Research groups and robot integrators want to put their own equipment on a mobile base without first building one. We make robot kits and sell them through dealers, who support and repair them with hand tools. We need a round, self-navigating mobile robot chassis with a flat payload deck.

It works indoors on hard floors, among people and furniture. It turns on the spot, crosses door thresholds and returns to its charging dock by itself. It must see what lies ahead, up to the height of its own deck. A stop button within reach must cut drive power even if one contact sticks. The robot must stay put on a ramp with the power off. A drink spilt on the deck must not reach the electronics.

The dock exists already. It touches two level contacts, 116 and 138 mm above the floor, and sends out three infrared beams. Payloads are fixed with M4 screws and need 12 V and a network connection.

| Target or limit | Value |
|---|---|
| Yearly volume | 1,000 |
| Body diameter | 450 mm; rear docking fittings may project 10 mm |
| Deck height | 350 mm at most |
| Mass without payload | 28 kg |
| Payload | 60 kg |
| Speed with payload | 1 m/s |
| Ramp, driving and parked without power | 5 degrees |
| Threshold | 10 mm |
| Battery | 37 V nominal |
| Run time | 6 h at an average of 64 W |
| Charging | 42 V, 5 A |
| Payload supply | 12 V, 10 W |
| Factory cost | about €1,800, for a list price near €4,500 |

---

**What the floor and the load ask**

The pieces add up to about 27 kg (an estimate, to be weighed), so the loaded robot weighs 87 kg, or 853 N. I want it to reach 1 m/s in one second.

- Ramp: 853 × sin 5° = 74 N.
- Starting on the ramp: 74 + 87 × 1 = 161 N, or 161 × 0.07 / 2 = 5.6 N m a wheel on 140 mm wheels.
- Parked: 74 × 0.07 / 2 = 2.6 N m a wheel.
- One wheel's worst case: the full 853 N on its tyre.

The brief doesn't say how high the payload stands. I take its centre as 150 mm above the deck.

**Six wheels inside a 450 mm circle**

Two drive wheels on the middle axle let the robot turn on the spot. Casters keep it level.

| Choice | Taken | Why the other loses |
|---|---|---|
| Casters | four, at x ±82, y ±140 | One in front and one behind, as far out as the circle allows and trailing, bring the nearest tipping line to 109 mm from the centre; four keep it at 115 mm |
| Drive | gearless hub motors, 5 N m rated, 12 peak | A gearmotor on the axle, 60 mm thick and 100 mm long, would reach in under the battery and rise to 70 + 30 + 10 = 110 mm; the battery begins at 102 mm |
| Wheel guide | two upright rods | On a 100 mm swing arm, 81 N of thrust shifts the tyre load by 81 × 70 / 100 = 57 N, up or down with the direction |
| Caster mounting | sprung frames | With fixed casters the tyres keep their empty load of 206 N, and 161 N of thrust needs friction of 0.78 |

The diameter sets the casters' size and place: 162.2 mm to the swivel, 25 mm of trail and a 37.5 mm radius reach 224.7 mm with the robot empty, against the body's 225.

The battery stands in the middle of the bay, with the power board behind it and the wheel drivers in front. Another tier for these boards would add about 40 mm and lift the deck from 317 to 357 mm, over the limit.

**Keeping weight on the drive tyres**

Each motor shaft is clamped in a carriage that slides 10 mm up and down. A soft spring presses it down with 75 N; with 28 N of unsprung weight, the two tyres carry 206 N empty. After the first 1 mm of rise, a plunger brings in a stiff spring: 89 N, then 35 N/mm. With 60 kg aboard the body sinks about 5 mm, so each stiff spring gives 89 + 4 × 35 = 229 N. The tyres then carry about 515 N, and the ramp start needs friction of 161 / 515 = 0.31.

The casters must let the body sink. Each pair sits on a frame that swings 3.7 degrees, or 6.5 mm at the swivels. Braking the payload alone at 1 m/s² shifts 60 × 0.467 / 0.28 = 100 N between the pairs. Separate frames on 21 N/mm springs would move about 5 mm, with only 1.5 mm left. Two links therefore make the frames swing alike: the body sinks but hardly pitches.

**From tyre to frame**

The tyre's middle stands 50.5 mm outside the rods. Two ball bushings on each rod, 62 mm apart, take the couple: 853 × 50.5 / 62 / 2 = 347 N each, against 590 N static.

The shaft is 16 mm with a 9 mm bore for the wires and a flat for the clamp, a section modulus of about 337 mm³. The tyre stands 32.5 mm from the clamp's edge: 853 × 32.5 / 337 = 82 MPa in C45 steel, which yields at about 305 MPa; the everyday 515 / 2 = 257 N gives 25 MPa.

**Parking without power**

Shorted motor phases brake a moving robot but give nothing at rest. Each hub therefore holds a bought spring-applied brake of 4 N m, against the 2.6 needed. Its disc rides on a hexagon cast inside the drum.

**Seeing out**

A lidar behind a closed wall would be blind, so the deck stands on five posts over a 27.5 mm slot. The lidar stands at the front, with no post ahead of it, and sinks through the lid. A depth camera looks through the front window. An ultrasonic sensor and three infrared receivers face the dock.

**What the main pieces are made of**

The cost aim favours laser-cut, folded steel over a machined frame, and pieces used more than once: one bracket serves four places, and one side cover and one side skirt serve both sides. The mass limit decides the covers: 0.27 m² of wall weighs 0.9 kg in 3 mm ABS and 3.2 kg in 1.5 mm steel. It decides the two deck plates too: they weigh 1.8 kg in aluminium, and 5.3 kg in steel, which would bring the robot to 30.5 kg.

| Pieces | Material | Process | What it asks of the shape |
|---|---|---|---|
| Base plate, bulkheads, uprights, brackets, lid | steel S235, 2 to 3 mm | laser, folded where needed, powder coated | bend reliefs; clinch nuts in before coating |
| Deck plates | aluminium 6061, 2 and 2.5 mm | laser, powder coated | flat; clinch nuts in before coating |
| Caster frames | steel S355, 4 mm | laser, folded, reamed | 20 mm reliefs where the arms begin |
| Carriages | aluminium 6061 | milled from bar | both sleeve seats in one set-up |
| Drums, motor covers | aluminium A380 | die-cast, turned | at least 0.3 mm of stock on the seats |
| Motor shafts | steel C45 | turned, milled, ground | bearing seats ground in one holding |
| Covers, skirts, seam strips | ABS | injection moulded | draft, thin ribs |
| Contact carrier | PC-ABS V0 | injection moulded | draft in the windows |
| Plungers | acetal | turned | one axis |
| Posts | aluminium 6061 tube | turned, tapped | same screw circle at both ends |
| Light ring | acrylic | laser, bent hot | one welded seam |

Motor kits, brakes, casters, bearings, battery, computer, lidar and camera are bought.

**Power, stop and cables**

The stop button's two contacts open a MOSFET switch and a relay in series, so one stuck contact can't keep the drives live. The computer stays on. A fused 12 V, 1 A output and a network socket serve the payload.

Twelve wires leave each hub through the hollow shaft, with slack for the travel, and rise through a notch beside the battery. Light, payload and network leads drop through the two middle posts, and the stop lead through the post under its button. The 20 mm holes at the middle posts let a network plug through.

**Assembly and a dealer's repair**

1. Bulkheads, caster frames and links go on the base plate.
2. Each motor, carriage and lower bracket goes in as a unit; springs and upper bracket follow.
3. Boards, dock fittings, shelf, sensors and skirt follow.
4. Deck, posts, lid and uprights are built on the bench and set on as one unit with eight screws from below.
5. The battery rises on its tray into the hatch, held by four screws. Covers and seam strips close the body.

With the covers off, the top lifts away by the same eight screws, once its leads are unplugged. The battery changes from below with the covers on.

**Check against the brief**

| Target | Verdict |
|---|---|
| 1,000 a year | Met by the processes chosen: even the seam strips need only 4 × 1,000 = 4,000 shots a year from their mould |
| 450 mm | Met by the body; the charging bars project 6 mm. Missed under load, when a caster that points straight out passes the body's edge by up to 2 mm; I ask the buyer whether it may |
| Deck height | Met: 317 mm; four studs rise to 326.5 mm. Flat deck missed: the studs stand 9.5 mm above it and must be 10 mm shorter; the stop button, 1 mm above it, has to move anyway |
| 28 kg | Not shown: by estimate, aluminium deck plates save about 3.5 kg over steel ones, and 30.5 − 3.5 = 27 kg. They cost more and bend about three times as far, so their stiffness is to be tested with 60 kg aboard: the lower one clears the lidar by only 289.5 − 287 = 2.5 mm and must not sag onto it; the robot must be weighed, as the 1 kg in hand rests on an estimate without the front sensors |
| 60 kg | To be tested: a wheel well's corner in the base plate is estimated near yield in a 2 g bump, so its 6 mm radius must grow or the plate be stiffened there first |
| 1 m/s | Met at 37 V: 180 rpm gives 1.3 m/s; to be tested with the battery nearly empty, at 30 V |
| 5 degrees | Torque met: 5.6 of 12 N m to start, 4 against 2.6 N m parked. Fully loaded starts and stops on the ramp are to be tested, at no more than about 0.6 m/s², or a caster pair lifts |
| 10 mm threshold | To be tested; loaded, only at 0.2 to 0.3 m/s, to spare the caster frames, whose stress at the edge has to be worked out before release |
| 37 V, 6 h | 37 V met; run time to be tested: with the brakes' 2.4 W on top of the 64, the pack's 3 Ah cells give 37 × 12 / 66.4 = 6.7 h. Cells of 2.6 Ah cost less, but would give only 5.8 h |
| Charging, dock contacts | Met: 5 A, through bars 11 mm high with their middles at 118.5 and 140.5 mm. With 60 kg aboard they sit about 5 mm lower, so the contacts stay 5.5 − 2.5 = 3 mm from their edge, empty or loaded; bars level with the contacts would leave 5.5 − 5 = 0.5 mm. Finding the dock by itself, and docking with 60 kg aboard, are to be tested |
| Payload fixing and supply | Met: twelve M4 threads, 12 W, network |
| Stop | Missed: a payload can cover the button and leave no stop within reach, and a tall load could tip in an emergency stop. The cut with one contact stuck is to be tested |
| Spill | Missed at the payload and network sockets: they lie open in the deck's well and must become sealed types, the network one with a cap and the payload one with a sealed stop bridge. Elsewhere to be tested, above all at the lid's unsealed edge; drains lead it onto the lid |
| View ahead | Missed for low objects close in front; the rest is to be tested |
| Cost | Not costed: bought units, made pieces, assembly and the tools' share must be summed before release; folded steel and shared pieces serve it |

Limits to state in the manual, and misses that stay open:

- A caster pair lifts at about 1.5 m/s², so loaded starts and stops stay at 1 m/s² on the level and about 0.6 m/s² on the ramp.
- A full load centred 300 mm above the deck could tip in an emergency stop from top speed. The motor phases must be shorted through resistors, sized and tested so that they and the brakes together don't tip it; the robot then rolls further.
- The suspension has no damper.
- The brakes have no hand release: a dead robot is carried, or pushed against 8 / 0.07 = 114 N.
- The camera loses sight of low objects close in front. Several ultrasonic sensors, fanned out in the front skirt, must watch that gap, since one 30-degree beam is only 2 × 300 × tan 15° = 161 mm wide at 300 mm; their fit has to be worked out, as the caster frames' corners leave 11 mm behind the skirt and a module like the rear one is 20 mm deep. Their cover is to be tested.
- A payload that covers the stop button must bring its own. One that doesn't leaves no stop within reach, so the button must move into the rear cover's wall. Room has to be found there for about 50 mm of depth, as it may not stand out past the body, and its lead needs a plug so that the cover still comes off.

The model that follows doesn't have the gentler stop, the moved button and the front sensors yet. Its release waits for these three, for the other changes and checks in the table, and for the buyer's answer on the casters.

design.py (build123d, millimetres) builds the pieces and their assembly, and ends with product, the parts list, where each made piece names the folder of its shop programs. Its other words: bodies: what moves as one, the first standing still; joins: how the copies of a body hold; joints: a tree, each at 0 in the pose drawn; holds_by: the pair that keeps a setting, or hand, or load; stops: copies that meet at the end of a range; loops: pins that close a linkage; followers: pushed along until they touch; rolls: how it runs on the floor; springs: their two ends; order: each copy with the way it comes from, and how far; show: about six seconds of the product at work; along: threaded on before the wire is fixed; carries: the load of its use; yearly: how many are made in a year; spec: the ratings, loads, sizes and flows of such a product; drives: what moves each axis; tools: tool points with their payload; harnesses: wires and cables with their ends, holds and runs, cut to length. Part 1 of 3:

FILE: design.py
"""Round mobile robot chassis: two sprung hub wheels, four casters, a lidar slot and a lit payload deck. The front is +y."""

from math import acos, atan2, cos, degrees, radians, sin, sqrt, tan

from build123d import *


# Heights above the floor
BODY_R = 225
SKIRT_Z, BELT_Z, DIP_Z, LID_Z = 70, 116, 95, 262
UNDERDECK_Z, DECK_Z = 289.5, 317
BASE_Z, BASE_T, BASE_R = 102, 3, 221
FLOOR_Z = BASE_Z + BASE_T

# Holes by thread size
CLEAR = {3: 3.4, 4: 4.5, 5: 5.5, 6: 6.6}
SINK = {3: 6.72, 4: 8.96}  # heads of ISO 10642
CLINCH = {3: 4.2, 4: 7.1}  # shanks of self-clinching standoffs
NUT_HOLE = {3: 4.2, 4: 5.4, 6: 8.7}  # shanks of self-clinching nuts
LEAD_IN = 0.4
STOCK = 0.4  # left on the die castings for turning

# Covers, skirt and seam strips
WALL, GAP, EDGE_DRAFT = 3, 0.5, 0.08
INNER_R = BODY_R - WALL
COVER_Z = BELT_Z + GAP
SEAM_ANGLE = 35
SEAMS = (SEAM_ANGLE, 180 - SEAM_ANGLE, 180 + SEAM_ANGLE, -SEAM_ANGLE)
END_HALF = 90 - SEAM_ANGLE
DIP_Y, DIP_BLEND = (58, 101), 45
STRIP_W, STRIP_TOP, STRIP_SEAT, STRIP_NOTCH = 20, 231, 222.9, (17, 1.5)
STRIP_FOOT = COVER_Z + GAP / 2
PRY_POCKET, CATCH_SLOPE = (10, 4.5, 1), 50
PAD_R, COVER_SCREW_T, COVER_SCREW_Z = 220.5, 5.5, (138, 206)
HOOKS, HOOK_W, HOOK_T, HOOK_BARB, HOOK_SLOT = [(124, -1), (220, 1)], 7, 1.2, 0.6, 5  # each hook's outer face and the way its barb points
RIB_Z, RIB_H, LEDGE_H, STIFFENERS = (122, 180), 5, 8, (62, 96, 130, 158)
LUG_R, LUG_T, LUG_W, LUG_DRAFT, GUSSET_H = 211, 2.5, 16, 0.55, 16
END_LUGS, SIDE_LUGS = (-48, -16, 16, 48), (-28, 28)

# Front window
FACET_Z, FACET_TILT = 204, 9.5
PANE_T, PANE_LEDGE, PANE_PLAY = 1.5, 2.5, 0.3
FRONT_PANE_W, FRONT_PANE_SPAN, FRONT_PANE_CORNER = 113, (3.5, 47.5), 6

# Rear fittings
JACK_Z, JACK_W, JACK_H = 240, 11, 9
REAR_PANE_Z, REAR_PANE_W, REAR_PANE_H, REAR_FLAT_Y, REAR_FLAT_RIM = 196, 37, 43, 223.6, 5
BUMP_Z, BUMP_W, BUMP_H, BUMP_CORNER, BUMP_RISE, BUMP_BLEND = 129.5, 106, 53, 17, 4, 4  # the bars sit 2.5 above the dock's contacts, because 60 kg sinks the body by 5
BAR_L, BAR_H, BAR_R, BAR_BLEND, BAR_Z = 80, 11, 231, 1, (BUMP_Z - 11, BUMP_Z + 11)
BAR_BACK, BAR_SCREW_X, TERMINAL_X, BAR_THREAD, BAR_DRILL = 218, 22, -9, 7, 9.5
SONAR_X, SONAR_Z, SONAR_D, BEZEL_D, BEZEL_T = 15, 89, 16, 22, 2.2
BEZEL_SEAT, BEZEL_WALL, SLEEVE_D, SLEEVE_L, SONAR_L = 223.3, 2.6, 19, 8, 12
DOCK_Y, DOCK_W, DOCK_TOP, DOCK_FOOT = 215, 92, 250, (38, -198)
WING_H, DOCK_WINDOW = 24, 60
CARRIER_W, CARRIER_SPAN, CARRIER_SCREW = 72, (107, 162), (24, 155)
JACK_SCREW_X = 12

# Lid, posts and deck
LID_T, LID_R, LID_FLAT, LID_SCREW_R = 2.5, 221.6, 211.8, 202.5
FRAME_TOP = LID_Z - LID_T
LIDAR_Y, LIDAR_D, LIDAR_H, LIDAR_HOLE = 146, 79.3, 39, 85
LIDAR_Z, LIDAR_PCD, LIDAR_GLAND = 248, 59, (9, 5.5)
LIDAR_SEAL = (95, 78.5, 2)
BUTTON_AT, BUTTON_D, BUTTON_THREAD = (-119, -153), 22, 19
POST_D, POST_H = 40, UNDERDECK_Z - LID_Z
POST_BORE, POST_PCD, POST_THREAD, LID_PASSAGE = 24, 32, 10, 20  # an RJ45 plug goes through the passage
WELL_X, WELL_Y, WELL_W = 80, -129, 60
MID_POSTS = [(120, -8), (-120, -8)]
POSTS = [(WELL_X, WELL_Y, 180), (-WELL_X, WELL_Y, 60), (*MID_POSTS[0], 0), (*MID_POSTS[1], 180), (0, 85, 30)]
UNDERDECK_T, DECK_T = 2, 2.5
WELL_Z = UNDERDECK_Z + UNDERDECK_T
RING_H, RING_R, RING_T = DECK_Z - DECK_T - WELL_Z - 0.4, 224.7, 4
DECK_SCREWS = [(x, y) for x in (-137, 0, 137) for y in (-90, 90)] + [(181, 0), (0, 181), (-181, 0), (0, -181)]
RIM_SCREW_R, RIM_SCREWS = 218.2, 8
PAYLOAD_HOLE_R, PAYLOAD_HOLE_PITCH = 202, 40
ROW_X, ROW_Y, ROW_PITCH, ROW_PAIR, ROW_HOLE = (-62, 95), 20, 47.5, 18, 2.5
STUD_AT, STUD_D, STUD_H = [(x, y) for x in (-121, -86) for y in (-121, -63)], 5, 35
STOP_D, STOP_THREAD, STOP_TRAVEL = 30, 16, 3
STOP_DEPTH, STOP_FLAT, BUTTON_DEPTH, STUD_THREAD = 24, 7.25, 28, 8
DRAIN_D, DRAINS, DECK_GROMMET_BORE = 6, [(s * x, y) for x, y in ((45, -170), (175, 50)) for s in (1, -1)], 3.7
COUPLER, COUPLER_AT, SOCKET, SOCKET_AT, PORT_EAR = (32, 17, 16), (12, -146), (24, 17, 11), (-8, -112), 14
PORT_WALL, PORT_DEPTH, LATCH_W, LATCH_BARB, LATCH_AT, BRIDGE_GRIP = 2, 10, 4, 0.6, 3, 9
LED_R, LED_W, LED_COUNT, LED_ARC, LED_SEAM = 193, 8, 72, 355, -8
HOOP_T, TONGUES, TONGUE_W, TONGUE_L = 1, 8, 4, 1.8
DECK_PROPS = [(129, 7.5), (-129, 7.5)]  # over the walls of the middle posts

# Casters
CASTER_X, CASTER_Y, TRAIL = 82, 140, 25
CASTER_R, CASTER_W, FORK_W, FORK_T, AXLE_L, AXLE_HEAD = 37.5, 32, 51, 3, 62, 12
FORK_RIB_W, FORK_RIB_H, FORK_RIB_SPAN = 16, 2, (26, 74)
CASTER_PLATE, CASTER_HOLES, CASTER_PLATE_T, CROWN_Z = (92, 62), (72, 44), 3, 81

# Caster frames: each pair of casters swings up about a cross axis, against a soft spring. Two links make the frames swing alike, so the body can sink but not pitch
SWING_Z, SWING_T, SWING_X, SWING_ANGLE = 89, 4, 95.5, 3.7  # cold-forming plate, S355MC
SWING_SPAN, ARM_X, ARM_SPAN, SADDLE_Z, SADDLE_W = (76, 172), 71, (59, 96), 78, 32
ARM_RELIEF = 20  # wide, because the caster's moment passes round it into the arm
PIVOT_Y, PIVOT_Z, PIVOT_D, PIVOT_EYE, PIVOT_L, PIVOT_THREAD = 40, 78, 8, 9, 6, 11
PIVOT_BOSS, LINK_Y, LINK_RISE, LINK_W, LINK_T = 12, 15, 13.5, 14, 10
LINK_Z = PIVOT_Z + 0.4  # so both links agree within 0.01 over the swing
PIVOT_BUSH_D, PIVOT_FLANGE, PIVOT_PLAY = 10, (15, 1), 0.5
BLOCK, BLOCK_HOLES, FRAME_PAD = (12, 32, 32), (-10, 10), (40, 18, 2)
PAD_D, PAD_BORE, PAD_H = 26, 12.5, 4  # the rubber ring on which a caster frame or a carriage comes down
GUIDE_Z = SADDLE_Z - SWING_T - PAD_H
GUIDE, GUIDE_WASHER = (12, 7, BASE_Z - GUIDE_Z), (25, 6.4, 1.5)

# Suspension
BRACKET_X, BRACKET_W, BRACKET_L, BRACKET_Z, BRACKET_T = 123, 50, 150, 37, 3
BRACKET_H = BASE_Z - BRACKET_Z
BRACKET_TOP = FLOOR_Z + BRACKET_H
BRACKET_FOOT, BRACKET_LIP, BRACKET_BOLTS = 98, 15, (30, 180)
ROD_X, ROD_Y, ROD_D, ROD_Z, ROD_THREAD, ROD_LEAD = 130, 50, 12, BRACKET_Z + BRACKET_T, 13, 0.6
ROD_SPIGOT, SPIGOT_PLAY, ROD_FLATS = (7, 2.5), 0.03, (10, 7)
CLIP, CLIP_GROOVE = (18.5, 9, 1.1), 1.2  # DIN 6799
ROD_L = 2 * (BRACKET_H - BRACKET_T) + BASE_T
TRAVEL = 10
CARRIAGE_W, CARRIAGE_L, CARRIAGE_Z, CARRIAGE_H = 36, 136, ROD_Z + PAD_H + TRAVEL, 22
# Two LM12UU ball bushings on each rod take the wheel's overhang as a couple: 180 N each at the end of the travel, 350 N with all 87 kg on one tyre
BUSH_D, BUSH_L, BUSH_Z, BUSH_PITCH = 21, 30, 57, 62
BUSH_SLEEVE, BUSH_SEAT, BUSH_SPACER = (28, BUSH_PITCH + BUSH_L), (27, 19.5), (20, 16, BUSH_PITCH - BUSH_L)
SLEEVE_SPIGOT = (BUSH_SEAT[0] - 0.05, CARRIAGE_Z + CARRIAGE_H - BUSH_Z)  # bonded while two setting rods hold both sleeves in line
CLAMP_L, CLAMP_T, CLAMP_SCREWS = 48, 16, (22, 32)
BUFFER_Z = BUSH_Z + BUSH_SLEEVE[1] + TRAVEL
BUFFER_D, BUFFER_BORE, BUFFER_H = 28, 13, BRACKET_TOP - BRACKET_T - BUFFER_Z

# Hub motor: lengths run outward along the axle from HUB_X
HUB_X, WHEEL_R = 152, 70
TYRE_SPAN, TYRE_EDGE = (10, 47), 7.5
DRUM_MOUTH, DRUM_END, DRUM_R, DRUM_FLAT_R = 8, 58, (61.3, 60.7), 43
MAGNET_SEAT_R, MAGNET_SPAN, AIR_R = 55.5, (19, 43), 48
STACK_SPAN, SLOTS, POLES = (20, 42), 27, 30
INNER_BEARING, INNER_BEARING_AT = (17, 35, 10), 5  # 6003-2RS
OUTER_BEARING, OUTER_BEARING_AT = (12, 28, 8), 45  # 6001-2RS
SEAT_GRIP, JOURNAL_PLAY, STATOR_GRIP, KEY_GRIP = 0.02, 0.01, 0.04, 0.03  # fits N7 (the outer rings turn), g6 (the inner rings stand and slide), u6 and P9
END_FLOAT = 0.2  # between the drum's bearing and the shaft's shoulder, so that the cover's screws don't load the balls
SHAFT_START, SHAFT_D, SHAFT_FLAT, SHAFT_BORE, SHAFT_BORE_END = -44, 16, 7, 9, 21
SHAFT_STEP = ROD_X + CARRIAGE_W / 2 - HUB_X
COLLAR_D, STATOR_AT, STATOR_SEAT_D, STATOR_HUB_D, STATOR_WEB = 22, 31, 17, 26, 28
KEY_W, KEY_L, KEY_AT, KEY_FLOOR = 5, 10, 38, 5.5  # DIN 6885 A
WIRE_HOLE_D, WIRE_HOLE_AT, BORE_MOUTH = 6, 13, 10
SEAL_BORE, SEAL_L, SEAL_RIB, SEAL_FLANGE = 4.5, 8, 0.4, (13, 1.5)
COVER_PCD, COVER_SCREWS, COVER_HUB_R, ENCODER_AT = 116.6, 6, 22, 11
YOKE_R, COIL_R, COIL_OVER, TOOTH_W = (30, 34), 40, 3.5, 4
SPIGOT_R, SPIGOT_H, DRUM_THREAD = MAGNET_SEAT_R - 0.03, 2.5, 8

# Holding brake: it stands on the stator's web, and a hexagon round the drum's bearing turns its disc
BRAKE_MAGNET, BRAKE_HEAD, BRAKE_MOUTH = (58, 12), (67, 9), (44, 8)  # diameter and length
BRAKE_DISC, DISC_AT, DISC_LIFT, BRAKE_PLAY = (56, 3), 46.5, 0.1, 0.1
BRAKE_PCD, BRAKE_THREAD, BRAKE_GLAND_D, BRAKE_GLAND_AT = 33, 6, 5, (23, 60)
HUB_HEX, HEX_CORNER, HEX_DRAFT, HEX_LEAD = 36, 3, 1.5, 1  # across flats in the disc and at the hub's root, so the draft gives the disc its play

# Strut: a pin in the shaft clamp guides the plunger, and is still 10 inside it at full droop. The soft spring lies under the plunger's flange, the load spring over it
SEAT_Z, SEAT_T, SEAT_SPIGOT, NOSE_GAP = WHEEL_R + SHAFT_FLAT + CLAMP_T, 2, 3, 1
PIN_D, PIN_L, PIN_Z, PIN_GRIP = 8, 40, 79, 0.03  # ISO 2338
PLUNGER_Z, PLUNGER_D, PLUNGER_L, PLUNGER_FLANGE = SEAT_Z + SEAT_T + SEAT_SPIGOT + NOSE_GAP, 14, 77, 4
PLUNGER_NOSE, PLUNGER_BORE, PLUNGER_SPIGOT, PLUNGER_LEAD = (19, 22), (PIN_D + 0.3, 23), (16.6, 4), 1
FLANGE_Z = PLUNGER_Z + PLUNGER_NOSE[1]

# Springs: diameter, wire, active coils, free and fitted length. Empty, the caster frames stand on their stops and the tyres carry over three quarters of the weight, over half at full droop.
# A payload sinks the body onto the load springs, by 5 at 60 kg, and the tyres then carry three fifths.
SPRING = (24, 2, 7.5, 63, FLANGE_Z - SEAT_Z - SEAT_T)  # one a wheel, 2 N/mm, 75 N as fitted and 55 N at full droop
LOAD_SPRING = (24, 3.5, 5, 44.5, BRACKET_TOP - BRACKET_T - FLANGE_Z - PLUNGER_FLANGE)  # one a wheel, 35 N/mm, 89 N as fitted
CASTER_SPRING = (20, 2.5, 3.5, 26.5, BASE_Z - SADDLE_Z)  # one a frame, 21 N/mm, 53 N as fitted

# Inner frame
FRAME_T, LIGHT_T = 2, 1.5
UPRIGHT_W, UPRIGHT_TAB, UPRIGHT_REACH, UPRIGHT_LIP, UPRIGHT_SCREW_T = 36, 26, 194, 15, 6
BAY_X, BULKHEAD_L, BULKHEAD_LIP = 93, 340, 16
BULKHEAD_SCREW_X, BULKHEAD_SCREW_Y = 84, 102
BEAM_SPAN, BEAM_SCREW_Y = (58, 98), (70, 86)
SHELF_Z, SHELF_L, SIDE_SCREW_DROP, SHELF_SCREW_Y = 198, 176, 13, (-50, 50)
BRIDGE_SPAN, BRIDGE_SCREW_Y = (108, 172), (120, 160)
CAMERA_SIZE, CAMERA_SCREW_X, CAMERA_GLAND = (80, 20, 20), 22, 5
CAMERA_AT = (0, 31, -25)  # square behind the front window: its 58 degree field takes in the deck's height from 105 ahead, a height of 1 m from 1 m, and the floor from 660
BATTERY, FOAM_T, FOAM_SQUEEZE, STRAP_W, STRAP_SCREWS = (148, 96, 70), 3, 0.9, 44, (24, 124)
HATCH, HATCH_NOTCH, TRAY, TRAY_LIP, TRAY_SCREWS = (154, 100), (48, 142), (136, 144), (80, 20), (100, 120)
TRAY_Z = BASE_Z - FRAME_T
SONAR_GROMMET, GROMMET_HOLE, CABLE_NOTCH = (-10, -186), 22, (178, 28)
RESISTOR, RESISTOR_AT, RESISTOR_HOLES, RESISTOR_FOOT, RESISTOR_LUG = (29, 49, 16), (116, -138), (21.4, 39.7), 2.5, 34
THERMAL_SWITCH = (8, 20, 4)
AERIAL_Y, AERIAL_Z = 85, 228
TIE_SLOT, TIE_PITCH = (6, 3), 8
SHELF_TIES = {"right": (62, 81), "left": (-18, 81), "receiver": (76, -81), "link": (58, -81), "sonar": (8, -81), "computer": (-24, -81)}
WALL_TIES = {"drive": (71, 147, 0), "low": (71, 128, 0), "deck": (100, 221, 0), "post": (135, 222, 90), "button": (161, 190, 90)}  # y, z and the bundle's heading

# Boards: length, width and middle
PCB_T, PCB_INSET, BASE_STANDOFF, SHELF_STANDOFF = 1.6, 4.5, 14, 10
POWER_BOARD, POWER_AT, POWER_PROP = (140, 116), (0, -117), (-10, 33)
DRIVER_BOARD, DRIVER_AT = (70, 106), [(39, 127), (-39, 127)]
CONTROL_BOARD, CONTROL_AT = (70, 100), (50, 0)
COMPUTER, COMPUTER_AT = (80, 100), (-45, 0)
COMPUTER_PORTS = {  # middle, size and the way that the mouth faces
    "camera": ((-5, 42), (15, 17, 8), (0, 1, 0)), "network": ((-30, 0), (21, 16, 14), (-1, 0, 0)), "supply": ((20, -42), (8, 6, 7), (0, 0, 1)),
    "lidar": ((20, 42), (14, 5, 6), (0, 0, 1)), "serial": ((34, 0), (5, 8, 6), (0, 0, 1)), "wifi": ((-34, -30), (3, 3, 1.5), (0, 0, 1)), "mobile": ((-34, 30), (3, 3, 1.5), (0, 0, 1))}
DOCK_BOARD, DOCK_PLUG = (56, 34), (0, -9)
POWER_PLUGS = {"J1": (-45, 48), "J2": (54, 20), "J3": (-54, 20), "J4": (16, -44), "J5": (-10, -40), "J6": (-64, -27), "J7": (-20, 24), "J8": (46, -3), "J9": (64, -7), "J10": (46, 49), "J11": (64, 7)}
DRIVER_PLUGS = {"J1": (22, -22), "J2": (-8, 47), "J3": (2.2, -18), "J4": (0, -47), "J5": (22.5, -33.5)}
CONTROL_PLUGS = {"J1": (8, -44), "J2": (12, 43), "J3": (-12, 43), "J4": (-29, 0), "J5": (29, -4), "J7": (-12, -31), "J8": (8, -31)}
LOW_BOARD_Z, HIGH_BOARD_Z = BASE_Z + BASE_STANDOFF, SHELF_Z - FRAME_T + SHELF_STANDOFF

FOOT = (Align.CENTER, Align.CENTER, Align.MIN)
HEAD = (Align.CENTER, Align.CENTER, Align.MAX)
FLIP = Rot(180, 0, 0)
FACET = Plane((0, BODY_R, FACET_Z), (-1, 0, 0), (0, cos(radians(FACET_TILT)), sin(radians(FACET_TILT))))
CAMERA = FACET.location * Pos(*CAMERA_AT)


def rear(distance):
    """The upright plane so far behind the axle, facing backward."""
    return Plane.XZ.offset(distance)


def polar(r, angle):
    return r * cos(radians(angle)), r * sin(radians(angle))


def grid(size, at=(0, 0)):
    return [(at[0] + i * size[0] / 2, at[1] + j * size[1] / 2) for i in (1, -1) for j in (1, -1)]


def board_holes(size, at=(0, 0)):
    return grid((size[0] - 2 * PCB_INSET, size[1] - 2 * PCB_INSET), at)


CASTERS = grid((2 * CASTER_X, 2 * CASTER_Y))
CASTER_STUDS = [p for s in (1, -1) for p in grid(CASTER_HOLES, (s * CASTER_X, CASTER_Y))]
GUIDES = [(0, CASTER_Y), (0, -CASTER_Y)]
BLOCK_SCREWS = [(s * BULKHEAD_SCREW_X, t * PIVOT_Y + v) for s in (1, -1) for t in (1, -1) for v in BLOCK_HOLES]
RESISTOR_STUDS = grid(RESISTOR_HOLES, RESISTOR_AT)[::3]
BRACKET_SCREWS = [p for s in (1, -1) for p in grid(BRACKET_BOLTS, (s * BRACKET_X, 0))]
SKIRT_SCREWS = [polar(LUG_R, middle + a) for middle, lugs in ((90, END_LUGS), (270, END_LUGS), (0, SIDE_LUGS), (180, SIDE_LUGS)) for a in lugs]
UPRIGHT_SCREWS = [tuple((Rot(0, 0, a) * Pos(LID_SCREW_R, s * UPRIGHT_SCREW_T)).position)[:2] for a in SEAMS for s in (1, -1)]
BULKHEAD_SCREWS = grid((2 * BULKHEAD_SCREW_X, 2 * BULKHEAD_SCREW_Y))
POST_SCREWS = [(x + u, y + v) for x, y, turn in POSTS for u, v in (polar(POST_PCD / 2, turn + k * 120) for k in range(3))]
MOTOR_SCREWS = [polar(COVER_PCD / 2, k * 360 / COVER_SCREWS) for k in range(COVER_SCREWS)]
BRAKE_SCREWS = [(s * BRAKE_PCD / 2, 0) for s in (1, -1)]
LID_SCREWS = [polar(LID_SCREW_R, a) for a in SEAMS]
RIM_AT = [polar(RIM_SCREW_R, k * 360 / RIM_SCREWS) for k in range(RIM_SCREWS)]
LIDAR_SCREWS = [(u, LIDAR_Y + v) for u, v in (polar(LIDAR_PCD / 2, 45 + 90 * k) for k in range(4))]
POWER_HOLES = board_holes(POWER_BOARD) + [POWER_PROP, (0, PCB_INSET - POWER_BOARD[1] / 2)]
LOW_STANDOFFS = [(POWER_AT[0] + x, POWER_AT[1] + y) for x, y in POWER_HOLES] + [p for at in DRIVER_AT for p in board_holes(DRIVER_BOARD, at)]
HIGH_STANDOFFS = board_holes(CONTROL_BOARD, CONTROL_AT) + board_holes(COMPUTER, COMPUTER_AT)
DOCK_STANDOFFS = board_holes(DOCK_BOARD, (0, REAR_PANE_Z))
DOCK_SCREWS = [(s * DOCK_FOOT[0], DOCK_FOOT[1]) for s in (1, -1)]
PAYLOAD_HOLES = [tuple((Rot(0, 0, 90 * k) * Pos(PAYLOAD_HOLE_R, j * PAYLOAD_HOLE_PITCH)).position)[:2] for k in range(4) for j in (-1, 0, 1)]
TONGUE_ANGLES = [(k + 0.5) * 360 / TONGUES for k in range(TONGUES)]
HOOK_SLOTS = [(0, z - way * HOOK_SLOT / 2) for z, way in HOOKS]
PORT_SCREWS = [(x + s * 8, y + s * PORT_EAR) for x, y in (COUPLER_AT, SOCKET_AT) for s in (1, -1)]


# Sketches and features that several pieces share


def outline(points, plane=Plane.XZ):
    """A closed outline; a corner with a third number is rounded to that radius."""
    with BuildSketch() as sketch:
        Polygon(*[p[:2] for p in points], align=None)
        for p in (p for p in points if len(p) > 2):
            fillet(sketch.vertices().sort_by_distance((*p[:2], 0))[0], p[2])
    face = sketch.sketch.face()
    return plane * (face if face.normal_at().Z > 0 else -face)


def folded(points, t, plane):
    """The section of a sheet folded along this centre line, with an inside radius of one thickness."""
    line = [Vector(*p) for p in points]
    ways = [(b - a).normalized() for a, b in zip(line, line[1:])]
    sides = {1: [], -1: []}
    for p, a, b in zip(line, [ways[0], *ways], [*ways, ways[-1]]):
        out, turn = Vector(-a.Y - b.Y, a.X + b.X) * (t / 2 / (1 + a.dot(b))), a.cross(b).Z
        for s in sides:
            q = p + out * s
            sides[s].append((q.X, q.Y, t if turn * s > 0 else 2 * t) if abs(turn) > 1e-6 else (q.X, q.Y))
    return outline(sides[1] + sides[-1][::-1], plane)


def rounded(width, height, corner, plane, at=(0, 0)):
    with BuildSketch(plane) as sketch:
        with Locations(at):
            RectangleRounded(width, height, corner)
    return sketch.sketch


def pierce(places, d, plane=Plane.XY, depth=2 * DECK_Z):
    """Holes square to the plane, so deep to each side of it."""
    with Locations(*[plane.location * Pos(*p) for p in places]):
        Cylinder(d / 2, 2 * depth, mode=Mode.SUBTRACT)


def disc(d, start, end, mode=Mode.ADD):
    with Locations((0, 0, start)):
        Cylinder(d / 2, end - start, align=FOOT, mode=mode)


def block(xs, ys, zs, mode=Mode.ADD):
    with Locations((sum(xs) / 2, sum(ys) / 2, sum(zs) / 2)):
        Box(abs(xs[1] - xs[0]), abs(ys[1] - ys[0]), abs(zs[1] - zs[0]), mode=mode)


def tie_slots(ties, plane):
    """Two slots leave a bridge for each cable tie."""
    with BuildSketch(plane) as slots:
        with Locations(*[Pos(x, y) * Rot(0, 0, heading) for x, y, heading in ties]):
            with GridLocations(0, TIE_PITCH, 1, 2):
                SlotOverall(*TIE_SLOT)
    extrude(slots.sketch, BASE_T, both=True, mode=Mode.SUBTRACT)


# Covers and skirt


def band(profile, middle, half, mode=Mode.ADD):
    """A profile swept round the body, half degrees to each side of middle, less the seam's gap."""
    half -= degrees(GAP / 2 / BODY_R)
    revolve(outline(profile, Plane.XZ.rotated((0, 0, middle - half))), Axis.Z, 2 * half, mode=mode)


def wall_section(low, high):
    return [(BODY_R, low), (BODY_R, high), (INNER_R, high - EDGE_DRAFT), (INNER_R, low + EDGE_DRAFT)]


def rib_section(z, height):
    return [(INNER_R + 1, z - 0.95), (INNER_R + 1, z + 0.95), (INNER_R - height, z + 0.7), (INNER_R - height, z - 0.7)]


def seam_plane(angle, r):
    return Plane.YZ.rotated((0, 0, angle)).offset(r)


def strip_outline(plane, grow=0.0, low=STRIP_FOOT):
    with BuildSketch(plane) as sketch:
        with Locations((0, STRIP_TOP - STRIP_W / 2)):
            Circle(STRIP_W / 2 + grow)
            Rectangle(STRIP_W + 2 * grow, STRIP_TOP - STRIP_W / 2 - low, align=(Align.CENTER, Align.MAX))
    return sketch.sketch


def cover_shell(middle, half, low=COVER_Z, clear=0):
    """A cover's wall with its ribs, the ledge under the lid, and a sunk screw flange at each seam."""
    for z, height in (*[(z, RIB_H) for z in RIB_Z], (FRAME_TOP - 1.2, LEDGE_H)):
        band(rib_section(z, height), middle, half - 8)
    for v in (s * v for v in STIFFENERS if v < INNER_R * sin(radians(half - 8)) for s in (1, -1)):  # upright ribs
        u = sqrt(INNER_R ** 2 - v ** 2)
        plan = Plane.XY.rotated((0, 0, middle)).offset(low + EDGE_DRAFT)
        extrude(outline([(u + 1.5, v - 0.9), (u + 1.5, v + 0.9), (u - 4, v + 0.75), (u - 4, v - 0.75)], plan), FRAME_TOP - 0.2 - low)
    if clear:
        extrude(outline([(180, -clear - 3), (230, -clear), (230, clear), (180, clear + 3)], Plane.XY.rotated((0, 0, middle))), LID_Z, mode=Mode.SUBTRACT)
    band(wall_section(low, LID_Z), middle, half)
    for s in (1, -1):
        seam = middle - s * half
        pad = [(PAD_R, s * GAP / 2), (INNER_R + 2, s * GAP / 2), (PAD_R + 1, s * 30), (PAD_R, s * 30)]
        extrude(outline(pad, Plane.XY.rotated((0, 0, seam)).offset(COVER_Z + EDGE_DRAFT)), STRIP_TOP + 2 - COVER_Z)
        extrude(strip_outline(seam_plane(seam, STRIP_SEAT), GAP, BELT_Z - 1), WALL, mode=Mode.SUBTRACT)
        with Locations(seam_plane(seam, STRIP_SEAT)):
            with Locations(*HOOK_SLOTS):
                Box(HOOK_W + 1.5, HOOK_SLOT + 2.5, 2 * WALL, mode=Mode.SUBTRACT)


def cover_holes(middle, half):
    return [seam_plane(middle - s * half, STRIP_SEAT).location * Pos(s * COVER_SCREW_T, z) for s in (1, -1) for z in COVER_SCREW_Z]


def drill_cover(middle, half):
    with Locations(*cover_holes(middle, half)):
        CounterSinkHole(CLEAR[3] / 2, SINK[3] / 2, WALL + 1, 90)


def front_pane_outline(plane, grow=0.0):
    """Three arcs under a straight top edge."""
    (low, high), x = FRONT_PANE_SPAN, FRONT_PANE_W / 2
    with BuildSketch(plane) as sketch:
        with BuildLine():
            chin = ThreePointArc((-0.45 * x, low + 0.2 * (high - low)), (0, low), (0.45 * x, low + 0.2 * (high - low)))
            flank = TangentArc(chin @ 1, (x, high), tangent=chin % 1)
            mirror(flank, Plane.YZ)
            Line((-x, high), (x, high))
        make_face()
        fillet(sketch.vertices().group_by(Axis.Y)[-1], FRONT_PANE_CORNER)
        if grow:
            offset(amount=grow)
    return sketch.sketch


def rear_pane_outline(plane, grow=0.0):
    """Straight sides between a bowed top and bottom."""
    bow = 50
    with BuildSketch(plane) as sketch:
        Rectangle(REAR_PANE_W + 2 * grow, 2 * REAR_PANE_H)
        for s in (1, -1):
            with Locations((0, s * (bow - REAR_PANE_H / 2))):
                Circle(bow + grow, mode=Mode.INTERSECT)
        fillet(sketch.vertices(), 5 + grow / 2)
    return sketch.sketch


def make_front_cover(drilled=True):
    with BuildPart() as pad:
        disc(2 * INNER_R + 2, FACET_Z - 20, LID_Z - EDGE_DRAFT)
        split(bisect_by=FACET.offset(-WALL))
    with BuildPart() as cover:
        cover_shell(90, END_HALF)
        add(pad.part)
        split(bisect_by=FACET, keep=Keep.BOTTOM)
        extrude(front_pane_outline(FACET.offset(-PANE_T), PANE_PLAY), WALL, dir=(0, 1, 0), mode=Mode.SUBTRACT)
        extrude(front_pane_outline(FACET.offset(-WALL - 0.5), -PANE_LEDGE), WALL, dir=(0, 1, 0), mode=Mode.SUBTRACT)
        if drilled:
            drill_cover(90, END_HALF)
    return cover.part


def contact_bump(inset):
    """The swelling round the charging bars, or with an inset the room inside it."""
    with BuildPart() as bump:
        extrude(rounded(BUMP_W - 2 * inset, BUMP_H - 2 * inset, BUMP_CORNER - inset, rear(205), (0, BUMP_Z)), 30, taper=2)
        disc(2 * (BODY_R + BUMP_RISE - inset), 0, LID_Z, Mode.INTERSECT)
        fillet(bump.faces().sort_by_distance((0, -2 * BODY_R, BUMP_Z))[0].edges(), 7 - inset)
    return bump.part


def add_bump(low, high):
    """The share of the bump between two heights, blended into the wall, with the bars' slots."""
    with BuildPart() as share:
        add(contact_bump(0))
        disc(2 * BODY_R - 0.1, 0, LID_Z)
        fillet(share.faces().filter_by(GeomType.CYLINDER).sort_by(SortBy.AREA)[-1].inner_wires()[0].edges(), BUMP_BLEND)
        extrude(rounded(BUMP_W + BUMP_BLEND, BUMP_H + BUMP_BLEND, BUMP_CORNER, rear(0), (0, BUMP_Z)), 2 * BODY_R, mode=Mode.INTERSECT)
        disc(2 * BODY_R - 2, 0, LID_Z, Mode.SUBTRACT)
        block((-BUMP_W, BUMP_W), (0, -2 * BODY_R), (low, high), Mode.INTERSECT)
    add(share.part)
    add(contact_bump(WALL), mode=Mode.SUBTRACT)
    with BuildSketch(rear(BAR_BACK)) as slots:
        with Locations(*[(0, z) for z in BAR_Z]):
            SlotOverall(BAR_L + 2 * GAP, BAR_H + 2 * GAP)
    extrude(slots.sketch, 20, mode=Mode.SUBTRACT)


def pane_plane(distance):
    return rear(distance).shift_origin((0, -distance, REAR_PANE_Z))


def make_rear_cover(drilled=True):
    with BuildPart() as cover:
        cover_shell(270, END_HALF, clear=BUMP_W / 2 + 3)
        add_bump(COVER_Z, LID_Z)
        extrude(rear_pane_outline(pane_plane(REAR_FLAT_Y - WALL), REAR_FLAT_RIM + 1), 2)
        loft([rear_pane_outline(pane_plane(REAR_FLAT_Y), 1), rear_pane_outline(pane_plane(BODY_R + 0.2), REAR_FLAT_RIM + 1)], ruled=True, mode=Mode.SUBTRACT)
        extrude(rear_pane_outline(pane_plane(REAR_FLAT_Y - PANE_T), PANE_PLAY), WALL, mode=Mode.SUBTRACT)
        extrude(rear_pane_outline(pane_plane(REAR_FLAT_Y), -PANE_LEDGE), -2 * WALL, mode=Mode.SUBTRACT)
        extrude(rounded(JACK_W + 1.6, JACK_H + 1.6, 0.5, rear(BODY_R), (0, JACK_Z)), 2 * WALL, both=True, mode=Mode.SUBTRACT)
        if drilled:
            drill_cover(270, END_HALF)
    return cover.part


def dip_outline(lift):
    """All that lies above the skirt's edge, which dips over the drive wheel."""
    (near, far), end = DIP_Y, 150
    half = [(near, DIP_Z + lift, DIP_BLEND), (far, BELT_Z + lift, DIP_BLEND), (end, BELT_Z + lift), (end, DECK_Z)]
    return outline(half + [(-p[0], *p[1:]) for p in half[::-1]], Plane.YZ)


def make_side_cover(drilled=True):
    with BuildPart() as cover:
        cover_shell(0, SEAM_ANGLE, low=DIP_Z - 1)
        extrude(dip_outline(COVER_Z - BELT_Z), BODY_R + 1, mode=Mode.INTERSECT)
        if drilled:
            drill_cover(0, SEAM_ANGLE)
    return cover.part


def skirt_lug(u, v):
    """It thins toward its tip by the mould's draft; its root bears on the base plate's rim, and two gussets take a kick at the skirt."""
    w, slope = LUG_W / 2, tan(radians(LUG_DRAFT))
    tip, root, rim = u - w, u + 35, sqrt(BASE_R ** 2 - (abs(v) - w - 1) ** 2)
    with BuildPart() as lug:
        extrude(outline([(tip, v - w, 4), (root, v - w - 1.5), (root, v + w + 1.5), (tip, v + w, 4)], Plane.XY), 2 * LUG_T, both=True)
        wedge = [(x, (u - x) * slope) for x in (tip, root)] + [(x, LUG_T + (x - rim) * slope) for x in (root, tip)]
        extrude(outline(wedge), BODY_R, both=True, mode=Mode.INTERSECT)
        for side in (v - w + 1.2, v + w - 1.2):
            wall = sqrt(INNER_R ** 2 - side ** 2) + 3
            loft([outline([(side - t, 1), (side + t, 1), (side + t, low), (side - t, low)], Plane.YZ.offset(x)) for x, t, low in ((u - 5, 0.6, 0.5), (wall, 0.95, -GUSSET_H))], ruled=True)
    return lug.part


def skirt_shell(middle, half, lugs, drilled, top=BELT_Z):
    """A length of skirt with a stiffening lip, and lugs that lie under the base plate."""
    plan = Plane.XY.rotated((0, 0, middle)).offset(BASE_Z - LUG_T)
    for u, v in (polar(LUG_R, a) for a in lugs):
        add(plan.location * skirt_lug(u, v))
    disc(2 * INNER_R + 2, 0, LID_Z, Mode.INTERSECT)
    band(wall_section(SKIRT_Z, top), middle, half)
    band(rib_section(SKIRT_Z + 3.5, RIB_H), middle, half - 1)
    if drilled:
        pierce([polar(LUG_R, a) for a in lugs], CLEAR[4], plan, 2 * LUG_T)


def make_front_skirt(drilled=True):
    with BuildPart() as skirt:
        skirt_shell(90, END_HALF, END_LUGS, drilled)
    return skirt.part


def make_rear_skirt(drilled=True):
    eyes = [(s * SONAR_X, SONAR_Z) for s in (1, -1)]
    with BuildPart() as skirt:
        skirt_shell(270, END_HALF, END_LUGS, drilled)
        add_bump(SKIRT_Z, BELT_Z)
        with Locations(*[rear(BEZEL_SEAT - BEZEL_WALL).location * Pos(*p) for p in eyes]):
            Cylinder(BEZEL_D / 2 + 1.5, 2, align=FOOT)
        pierce(eyes, BEZEL_D + 0.2, rear(BEZEL_SEAT + WALL), WALL)
        pierce(eyes, SLEEVE_D, rear(BEZEL_SEAT), 2 * WALL)
    return skirt.part


def make_side_skirt(drilled=True):
    with BuildPart() as skirt:
        skirt_shell(0, SEAM_ANGLE, SIDE_LUGS, drilled, BELT_Z + 1)
        extrude(dip_outline(0), BODY_R + 1, mode=Mode.SUBTRACT)
        band(rib_section(DIP_Z - 3, RIB_H), 0, SEAM_ANGLE - 1)
    return skirt.part


def make_seam_strip():
    """A blade goes through the arched notch at its foot, into a pocket behind it, and levers the lower hook out."""
    (notch, arch), (width, height, depth) = STRIP_NOTCH, PRY_POCKET
    bow, back = notch ** 2 / (8 * arch) + arch / 2, seam_plane(0, STRIP_SEAT)
    with BuildPart() as strip:
        extrude(strip_outline(back), WALL, taper=2)
        Cylinder(BODY_R, 2 * LID_Z, rotation=(0, 0, 180), mode=Mode.INTERSECT)
        pierce([(0, STRIP_FOOT + arch - bow)], 2 * bow, back, WALL)
        extrude(rounded(width, 2 * height, 2, back, (0, STRIP_FOOT)), depth, taper=2, mode=Mode.SUBTRACT)
        root, catch = STRIP_SEAT + 1, PAD_R - FRAME_T
        crest = catch - HOOK_BARB / tan(radians(CATCH_SLOPE))
        hook = [(root, 0), (catch, 0), (crest, HOOK_BARB), (crest - 0.4, HOOK_BARB), (crest - 2.4, -0.4), (crest - 2.4, 0.15 - HOOK_T), (root, -HOOK_T)]
        sides = extrude(outline([(x, s * w) for s in (1, -1) for x, w in ((root, HOOK_W / 2), (crest - 3, HOOK_W / 2 - 0.15))[::s]], Plane.XY), LID_Z, mode=Mode.PRIVATE)
        for z, way in HOOKS:  # the hooks catch behind the upright
            add(extrude(outline([(x, z + way * rise) for x, rise in hook]), HOOK_W, both=True, mode=Mode.PRIVATE) & sides)
    return strip.part


def make_front_window():
    with BuildPart() as pane:
        extrude(front_pane_outline(Plane.XY), PANE_T)
    return pane.part


def make_rear_window():
    with BuildPart() as pane:
        extrude(rear_pane_outline(Plane.XY), PANE_T)
    return pane.part


def make_sonar_bezel():
    bore, sleeve, rim = SONAR_D / 2 - 0.18, SLEEVE_D / 2 + 0.04, BEZEL_D / 2
    bead = [(sleeve + 0.4, -BEZEL_WALL - 0.7), (sleeve, -BEZEL_WALL)]  # it springs out behind the skirt
    with BuildPart() as bezel:
        revolve(outline([(bore, -SLEEVE_L), (sleeve - 0.5, -SLEEVE_L), *bead, (sleeve, 0), (rim, 0), (rim, BEZEL_T, 0.8), (bore + 0.8, BEZEL_T, 0.4), (bore, 0)]), Axis.Z)
    return bezel.part


def make_charging_bar():
    with BuildPart() as bar:
        with BuildSketch():
            SlotOverall(BAR_L, BAR_H)
        extrude(amount=BAR_R - BAR_BACK + 1)
        with Locations(Pos(0, 0, -BAR_BACK) * Rot(90, 0, 0)):
            Cylinder(BAR_R, 2 * BAR_H, mode=Mode.INTERSECT)
        fillet(bar.faces().sort_by(Axis.Z)[-1].edges(), BAR_BLEND)
        screws = [(x, 0) for x in (-BAR_SCREW_X, TERMINAL_X, BAR_SCREW_X)]
        pierce(screws, 3, depth=BAR_THREAD)
        pierce(screws, 2.5, depth=BAR_DRILL)
    return bar.part


def make_contact_carrier():
    t, (low, high) = BAR_BACK - DOCK_Y, CARRIER_SPAN
    with BuildPart() as carrier:
        extrude(rounded(CARRIER_W, high - low, 4, Plane.XY, (0, (low + high) / 2)), t, taper=1)
        extrude(rounded(CARRIER_W - 10, 2, 0.8, Plane.XY.offset(t), (0, BUMP_Z)), 3, taper=2)  # creepage rib between the poles
        for z in BAR_Z:  # the ring terminals lie in these windows, on the bare metal
            extrude(rounded(32, BAR_H - 3, 2, Plane.XY.offset(t), (0, z)), -t, taper=1, mode=Mode.SUBTRACT)
        pierce([(s * BAR_SCREW_X, z) for s in (1, -1) for z in BAR_Z] + [(s * CARRIER_SCREW[0], CARRIER_SCREW[1]) for s in (1, -1)], CLEAR[3])
    return carrier.part


# Lid, posts and deck


def make_lid():
    with BuildPart() as lid:
        disc(2 * LID_R, 0, LID_T)
        block((-LID_R, LID_R), (LID_FLAT, BODY_R), (0, LID_T), Mode.SUBTRACT)
        pierce([(0, LIDAR_Y)], LIDAR_HOLE)
        pierce([BUTTON_AT], BUTTON_THREAD + 0.3)
        pierce([(WELL_X, WELL_Y), *MID_POSTS], LID_PASSAGE)  # under the posts that carry wires
        with Locations(*[Pos(*p) * FLIP for p in POST_SCREWS]):
            CounterSinkHole(2.5, SINK[4] / 2, LID_T, 90)
        with Locations(*[(*p, LID_T) for p in LID_SCREWS]):
            CounterSinkHole(2.5, SINK[4] / 2, LID_T, 90)
    return lid.part


def make_lidar_seal():
    return tube(*LIDAR_SEAL)


def make_post():
    with BuildPart() as post:
        disc(POST_D, 0, POST_H)
        disc(POST_BORE, 0, POST_H, Mode.SUBTRACT)
        chamfer([e for e in post.edges().filter_by(GeomType.CIRCLE) if e.radius > POST_PCD / 2], LEAD_IN)
        screws = [polar(POST_PCD / 2, k * 120) for k in range(3)]
        pierce(screws, 3.3)
        for z in (0, POST_H):
            pierce(screws, 4, Plane.XY.offset(z), POST_THREAD)
    return post.part


def make_lower_deck_plate():
    with BuildPart() as plate:
        disc(2 * BODY_R, 0, UNDERDECK_T)
        pierce(POST_SCREWS, CLEAR[4])
        pierce(DECK_SCREWS, CLINCH[4])
        pierce(RIM_AT + DECK_PROPS, CLINCH[3])
        pierce([polar(LED_R - HOOP_T / 2, LED_SEAM + a) for a in TONGUE_ANGLES], TONGUE_W + 0.5)
        with Locations(*[Pos(*p) * FLIP for p in STUD_AT + PORT_SCREWS]):
            CounterSinkHole(CLEAR[3] / 2, SINK[3] / 2, UNDERDECK_T, 90)
        with BuildSketch(Plane.XY.shift_origin((WELL_X, WELL_Y, 0))):  # the flat keeps the stop switch from turning
            Circle(STOP_THREAD / 2 + 0.15)
            split(bisect_by=Plane.YZ.offset(STOP_FLAT + 0.15), keep=Keep.BOTTOM)
        extrude(amount=UNDERDECK_T, mode=Mode.SUBTRACT)
        pierce(MID_POSTS, LID_PASSAGE)
        pierce(DRAINS, DRAIN_D)  # a spill runs out onto the lid
    return plate.part

def make_deck_plate():
    with BuildPart() as plate:
        with BuildSketch():
            Circle(BODY_R)
            with Locations((0, WELL_Y)):
                SlotCenterToCenter(2 * WELL_X, WELL_W, mode=Mode.SUBTRACT)
            with Locations(*PAYLOAD_HOLES):
                Circle(NUT_HOLE[4] / 2, mode=Mode.SUBTRACT)  # M4 nuts for the payload
            with Locations(*[(x, ROW_Y + s * ROW_PAIR / 2) for x in ROW_X for s in (1, -1)]):
                with GridLocations(0, ROW_PITCH, 1, 5):
                    Circle(ROW_HOLE / 2, mode=Mode.SUBTRACT)
            with Locations(*STUD_AT):
                Circle(CLEAR[STUD_D] / 2, mode=Mode.SUBTRACT)
        extrude(amount=DECK_T)
        with Locations(*[(*p, DECK_T) for p in DECK_SCREWS]):
            CounterSinkHole(2.5, SINK[4] / 2, DECK_T, 90)
        with Locations(*[(*p, DECK_T) for p in RIM_AT]):
            CounterSinkHole(CLEAR[3] / 2, SINK[3] / 2, DECK_T, 90)
    return plate.part


def make_light_ring():
    with BuildPart() as ring:
        disc(2 * RING_R, 0, RING_H)
        disc(2 * (RING_R - RING_T), 0, RING_H, Mode.SUBTRACT)
    return ring.part


def hoop(radii, heights, middle, arc):
    """A band of rectangular section, over so many degrees about middle."""
    (inner, outer), (low, high) = radii, heights
    revolve(outline([(inner, low), (outer, low), (outer, high), (inner, high)], Plane.XZ.rotated((0, 0, middle - arc / 2))), Axis.Z, arc)


def make_light_carrier():
    """The light strip is stuck round its outside and shines at the ring; its tongues stand in the lower deck plate, and the lead comes in through its seam."""
    wall = (LED_R - HOOP_T, LED_R)
    with BuildPart() as carrier:
        hoop(wall, (0, RING_H), 180, LED_ARC)
        for angle in TONGUE_ANGLES:
            hoop(wall, (-TONGUE_L, 0), angle, degrees(TONGUE_W / LED_R))
    return carrier.part


# Frame


def make_base_plate():
    with BuildPart() as plate:
        with BuildSketch():
            Circle(BASE_R)
            with PolarLocations(HUB_X + 50, 2):
                RectangleRounded(100, 2 * WHEEL_R + 4, 6, mode=Mode.SUBTRACT)
            with PolarLocations(ROD_X + CARRIAGE_W / 2, 2):
                RectangleRounded(2 * CARRIAGE_W + 4, CLAMP_L + 4, 5, mode=Mode.SUBTRACT)  # the shaft clamp rises into it
            for size in (HATCH, HATCH_NOTCH):  # the battery comes out downward, on its tray
                RectangleRounded(*size, 3, mode=Mode.SUBTRACT)
            SlotOverall(*CABLE_NOTCH, mode=Mode.SUBTRACT)  # the motor cables rise beside it
        extrude(amount=BASE_T)
        pierce(grid((2 * ROD_X, 2 * ROD_Y)), BUSH_SLEEVE[0] + 3)
        pierce(BRACKET_SCREWS, 5)
        pierce(UPRIGHT_SCREWS + BLOCK_SCREWS, CLEAR[4])
        pierce(SKIRT_SCREWS + BULKHEAD_SCREWS + grid(TRAY_SCREWS) + DOCK_SCREWS, NUT_HOLE[4])
        pierce(GUIDES, NUT_HOLE[6])
        pierce(RESISTOR_STUDS, 3)
        pierce(LOW_STANDOFFS, CLINCH[3])
        pierce([SONAR_GROMMET], GROMMET_HOLE)
    return plate.part


def make_upright():
    web, low, high, side = PAD_R - FRAME_T / 2, FLOOR_Z + FRAME_T / 2, FRAME_TOP - FRAME_T / 2, (UPRIGHT_W - FRAME_T) / 2
    with BuildPart() as upright:
        extrude(folded([(UPRIGHT_REACH, low), (web, low), (web, high), (UPRIGHT_REACH, high)], FRAME_T, Plane.XZ), UPRIGHT_TAB / 2, both=True)
        lips = [(PAD_R - UPRIGHT_LIP, -side), (web, -side), (web, side), (PAD_R - UPRIGHT_LIP, side)]
        extrude(folded(lips, FRAME_T, Plane.XY.offset(low + 12)), high - low - 24)
        pierce([(LID_SCREW_R, s * UPRIGHT_SCREW_T) for s in (1, -1)], NUT_HOLE[4], Plane.XY.offset(low), FRAME_T)
        pierce([(LID_SCREW_R, 0)], NUT_HOLE[4], Plane.XY.offset(high), FRAME_T)
        pierce([(s * COVER_SCREW_T, z) for s in (1, -1) for z in COVER_SCREW_Z], NUT_HOLE[3], Plane.YZ)
        for at in HOOK_SLOTS:
            extrude(rounded(HOOK_W + 1, HOOK_SLOT, 0.4, Plane.YZ, at), BODY_R, mode=Mode.SUBTRACT)
    return upright.part


def make_bulkhead():
    """A wall of the electronics bay; it carries the lid beside the posts."""
    web, low, high = BAY_X + FRAME_T / 2, FLOOR_Z + FRAME_T / 2, FRAME_TOP - FRAME_T / 2
    with BuildPart() as wall:
        extrude(folded([(BAY_X - BULKHEAD_LIP, low), (web, low), (web, high), (BAY_X + BULKHEAD_LIP - 3, high)], FRAME_T, Plane.XZ), BULKHEAD_L / 2, both=True)
        for width, height, y, z in ((120, 46, 0, 147), (120, 38, 0, 224), (70, 86, 117, 167), (70, 86, -117, 167)):
            extrude(rounded(width, height, 10, Plane.YZ, (y, z)), BODY_R, mode=Mode.SUBTRACT)
        extrude(rounded(*CABLE_NOTCH, 3, Plane.XY.offset(FLOOR_Z)), FRAME_T, mode=Mode.SUBTRACT)
        pierce(BULKHEAD_SCREWS, CLEAR[4])
        pierce(BLOCK_SCREWS, NUT_HOLE[4])
        for ys, top in ((SHELF_SCREW_Y[1:], SHELF_Z), (BRIDGE_SCREW_Y, LIDAR_Z), (BEAM_SCREW_Y, FRAME_TOP)):
            pierce([(s * y, top - SIDE_SCREW_DROP) for s in (1, -1) for y in ys], CLEAR[4], Plane.YZ)
        pierce([(s * AERIAL_Y, AERIAL_Z) for s in (1, -1)], CLEAR[6], Plane.YZ)
        tie_slots([(s * y, z, heading) for y, z, heading in WALL_TIES.values() for s in (1, -1)], Plane.YZ.offset(BAY_X))
    return wall.part


def channel(top, t, span):
    """A cross member between the bulkheads, with a flange folded down at each end."""
    x, z, low = BAY_X - t / 2, top - t / 2, top - SIDE_SCREW_DROP - 8
    extrude(folded([(-x, low), (-x, z), (x, z), (x, low)], t, rear(-span[1])), span[1] - span[0])


def make_board_shelf():
    with BuildPart() as shelf:
        channel(SHELF_Z, FRAME_T, (-SHELF_L / 2, SHELF_L / 2))
        pierce([(y, SHELF_Z - SIDE_SCREW_DROP) for y in SHELF_SCREW_Y], NUT_HOLE[4], Plane.YZ)
        pierce(HIGH_STANDOFFS, CLINCH[3])
        for at in (CONTROL_AT, COMPUTER_AT):
            extrude(rounded(48, 76, 10, Plane.XY, at), LID_Z, mode=Mode.SUBTRACT)
        tie_slots([(*p, 90) for p in SHELF_TIES.values()], Plane.XY.offset(SHELF_Z))
    return shelf.part


def make_lid_beam():
    """A channel under the front post, which takes the deck's load to the bulkheads."""
    (near, far), t = BEAM_SPAN, FRAME_T
    z, low = FRAME_TOP - t / 2, FRAME_TOP - SIDE_SCREW_DROP - 8
    with BuildPart() as beam:
        channel(FRAME_TOP, t, (near + 2 * t + 1, far - 2 * t - 1))
        extrude(folded([(near + t / 2, low), (near + t / 2, z), (far - t / 2, z), (far - t / 2, low)], t, Plane.YZ), BAY_X - 4 * t, both=True)
        pierce([(y, FRAME_TOP - SIDE_SCREW_DROP) for y in BEAM_SCREW_Y], NUT_HOLE[4], Plane.YZ)
    return beam.part


def make_sensor_bridge():
    """It carries the lidar on top, and the depth camera on a tab that leans as the front window does."""
    tip, z = (CAMERA * Pos(0, -8, -FRAME_T / 2)).position, LIDAR_Z - FRAME_T / 2
    knee = tip.Y - (z - tip.Z) * tan(radians(FACET_TILT))
    with BuildPart() as bridge:
        channel(LIDAR_Z, FRAME_T, BRIDGE_SPAN)
        extrude(folded([(LIDAR_Y, z), (knee, z), (tip.Y, tip.Z)], FRAME_T, Plane.YZ), CAMERA_SCREW_X + 8, both=True)
        pierce([(y, LIDAR_Z - SIDE_SCREW_DROP) for y in BRIDGE_SCREW_Y], NUT_HOLE[4], Plane.YZ)
        pierce(LIDAR_SCREWS, CLEAR[3])
        pierce([(s * CAMERA_SCREW_X, 0) for s in (1, -1)], CLEAR[3], Plane(CAMERA), 2 * FRAME_T)
    return bridge.part


def make_dock_bracket():
    """It carries the charging bars, docking receiver and charger socket; its feet and wings take the push of dock and plug."""
    web, low, side, knee = FRAME_T / 2 - DOCK_Y, FLOOR_Z + FRAME_T / 2, BAY_X - FRAME_T / 2, DOCK_W / 2 + 2
    wing = [(knee, web), (side, web + side - knee), (side, 9 - BRIDGE_SCREW_Y[1])]
    with BuildPart() as bracket:
        extrude(folded([(DOCK_FOOT[1] + 9, low), (web, low), (web, DOCK_TOP)], FRAME_T, Plane.YZ), DOCK_W / 2, both=True)
        extrude(folded([(-x, y) for x, y in wing[::-1]] + wing, FRAME_T, Plane.XY.offset(DOCK_TOP - WING_H)), WING_H)
        for width, height, corner, z in ((DOCK_WINDOW, 2 * (BAR_Z[1] + 9 - FLOOR_Z), 4, FLOOR_Z), (34, 26, 4, REAR_PANE_Z), (JACK_W + 1, JACK_H + 1, 1, JACK_Z)):
            extrude(rounded(width, height, corner, rear(0), (0, z)), BODY_R, mode=Mode.SUBTRACT)
        pierce(DOCK_SCREWS, CLEAR[4], Plane.XY.offset(low), FRAME_T)
        pierce([(-BRIDGE_SCREW_Y[1], LIDAR_Z - SIDE_SCREW_DROP)], NUT_HOLE[4], Plane.YZ)
        pierce([(s * x, z) for s in (1, -1) for x, z in (CARRIER_SCREW, (JACK_SCREW_X, JACK_Z))], NUT_HOLE[3], Plane.XZ)
        pierce(DOCK_STANDOFFS, CLINCH[3], Plane.XZ)
    return bracket.part


def make_battery_tray():
    """It shuts the hatch in the base plate from below."""
    x, z = BATTERY[0] / 2 + 0.4 + FRAME_T / 2, FRAME_T / 2
    with BuildPart() as tray:
        extrude(folded([(-x, TRAY_LIP[1]), (-x, z), (x, z), (x, TRAY_LIP[1])], FRAME_T, Plane.XZ), TRAY_LIP[0] / 2, both=True)
        extrude(rounded(*TRAY, 6, Plane.XY), FRAME_T)
        pierce(grid(STRAP_SCREWS), NUT_HOLE[4])
        pierce(grid(TRAY_SCREWS), CLEAR[4])
    return tray.part


def make_battery_strap():
    y, z, top, end = BATTERY[1] / 2 + 0.3 + LIGHT_T / 2, LIGHT_T / 2, BATTERY[2] + FOAM_T + LIGHT_T / 2, STRAP_SCREWS[1] / 2 + 7
    with BuildPart() as strap:
        extrude(folded([(-end, z), (-y, z), (-y, top - FOAM_SQUEEZE), (y, top - FOAM_SQUEEZE), (y, z), (end, z)], LIGHT_T, Plane.YZ), STRAP_W / 2, both=True)
        pierce(grid(STRAP_SCREWS), CLEAR[4])
    return strap.part


def make_battery_pad():
    with BuildPart() as pad:
        extrude(rounded(STRAP_W, BATTERY[1] - 12, 3, Plane.XY), FOAM_T)
    return pad.part


# Suspension


def make_drive_bracket():
    """One hangs under the base plate and one stands on it; the guide rods run between them."""
    t = BRACKET_T
    y, top, low, side = (BRACKET_L - t) / 2, -t / 2, t / 2 - BRACKET_H, (t - BRACKET_W) / 2
    lip = y - 3 * t
    with BuildPart() as bracket:
        extrude(folded([(-BRACKET_FOOT, top), (-y, top), (-y, low), (y, low), (y, top), (BRACKET_FOOT, top)], t, Plane.YZ), BRACKET_W / 2, both=True)
        block((-BRACKET_W, side + 2 * t), (-lip - t, lip + t), (-BRACKET_H, low + t), Mode.SUBTRACT)  # bend reliefs
        pierce([(side + 2 * t, s * (lip + t / 2)) for s in (1, -1)], t)
        extrude(folded([(0, low), (side, low), (side, low + BRACKET_LIP)], t, Plane.XZ), lip, both=True)
        pierce(grid(BRACKET_BOLTS), CLEAR[5])
        pierce([(ROD_X - BRACKET_X, s * ROD_Y) for s in (1, -1)], ROD_SPIGOT[0])  # reamed after folding
        pierce([(ROD_X - BRACKET_X, 0)], PLUNGER_D + 0.5)
    return bracket.part


def make_guide_rod():
    """A spigot at each end sets its pitch in the brackets; the top has spanner flats."""
    (spigot, long), (flats, high) = ROD_SPIGOT, ROD_FLATS
    with BuildPart() as rod:
        disc(ROD_D, 0, ROD_L)
        chamfer(rod.edges().filter_by(GeomType.CIRCLE), ROD_LEAD)
        disc(spigot - SPIGOT_PLAY, -long, ROD_L + long)
        chamfer(rod.edges().group_by(Axis.Z)[0] + rod.edges().group_by(Axis.Z)[-1], LEAD_IN)
        for s, z in ((-1, -long), (1, ROD_L + long)):
            block((-ROD_D, ROD_D), (s * flats / 2, s * ROD_D), (ROD_L - high, ROD_L), Mode.SUBTRACT)
            pierce([(0, 0)], 5, Plane.XY.offset(z), ROD_THREAD)
            pierce([(0, 0)], 4.2, Plane.XY.offset(z), ROD_THREAD + 3)
    return rod.part


def make_carriage():
    rods, (seat, deep) = [(0, s * ROD_Y) for s in (1, -1)], BUSH_SEAT
    with BuildPart() as carriage:
        Box(CARRIAGE_W, CARRIAGE_L, CARRIAGE_H, align=FOOT)
        with Locations(*[(*p, CARRIAGE_H) for p in rods]):
            CounterBoreHole(ROD_D / 2 + 1, seat / 2, deep)
            Cone(seat / 2, seat / 2 + 0.5, 0.5, align=HEAD, mode=Mode.SUBTRACT)
        with BuildSketch(Plane.YZ):
            with Locations((0, WHEEL_R - CARRIAGE_Z + SHAFT_D / 2)):
                SlotCenterToCenter(SHAFT_D, SHAFT_D, rotation=90)
        extrude(amount=CARRIAGE_W, both=True, mode=Mode.SUBTRACT)
        pierce(grid(CLAMP_SCREWS), 6)
    return carriage.part


def make_bushing_sleeve():
    """Its shoulder stands on the carriage; one reamed bore takes a ball bushing at each end."""
    (outside, length), (spigot, shoulder), r = BUSH_SLEEVE, SLEEVE_SPIGOT, BUSH_D / 2
    with BuildPart() as sleeve:
        revolve(outline([(r, LEAD_IN), (r + LEAD_IN, 0), (spigot / 2 - LEAD_IN, 0), (spigot / 2, LEAD_IN), (spigot / 2, shoulder), (outside / 2, shoulder), (outside / 2, length),
                         (r + LEAD_IN, length), (r, length - LEAD_IN)]), Axis.Z)
    return sleeve.part


def make_bushing_spacer():
    return tube(*BUSH_SPACER)


def make_shaft_clamp():
    with BuildPart() as clamp:
        Box(CARRIAGE_W, CLAMP_L, CLAMP_T, align=FOOT)
        pierce(grid(CLAMP_SCREWS), CLEAR[6])
        pierce([(0, 0)], PIN_D - PIN_GRIP)
    return clamp.part


def make_guide_pin():
    with BuildPart() as pin:
        disc(PIN_D, 0, PIN_L)
        chamfer(pin.edges().filter_by(GeomType.CIRCLE), 0.1 * PIN_D)
    return pin.part
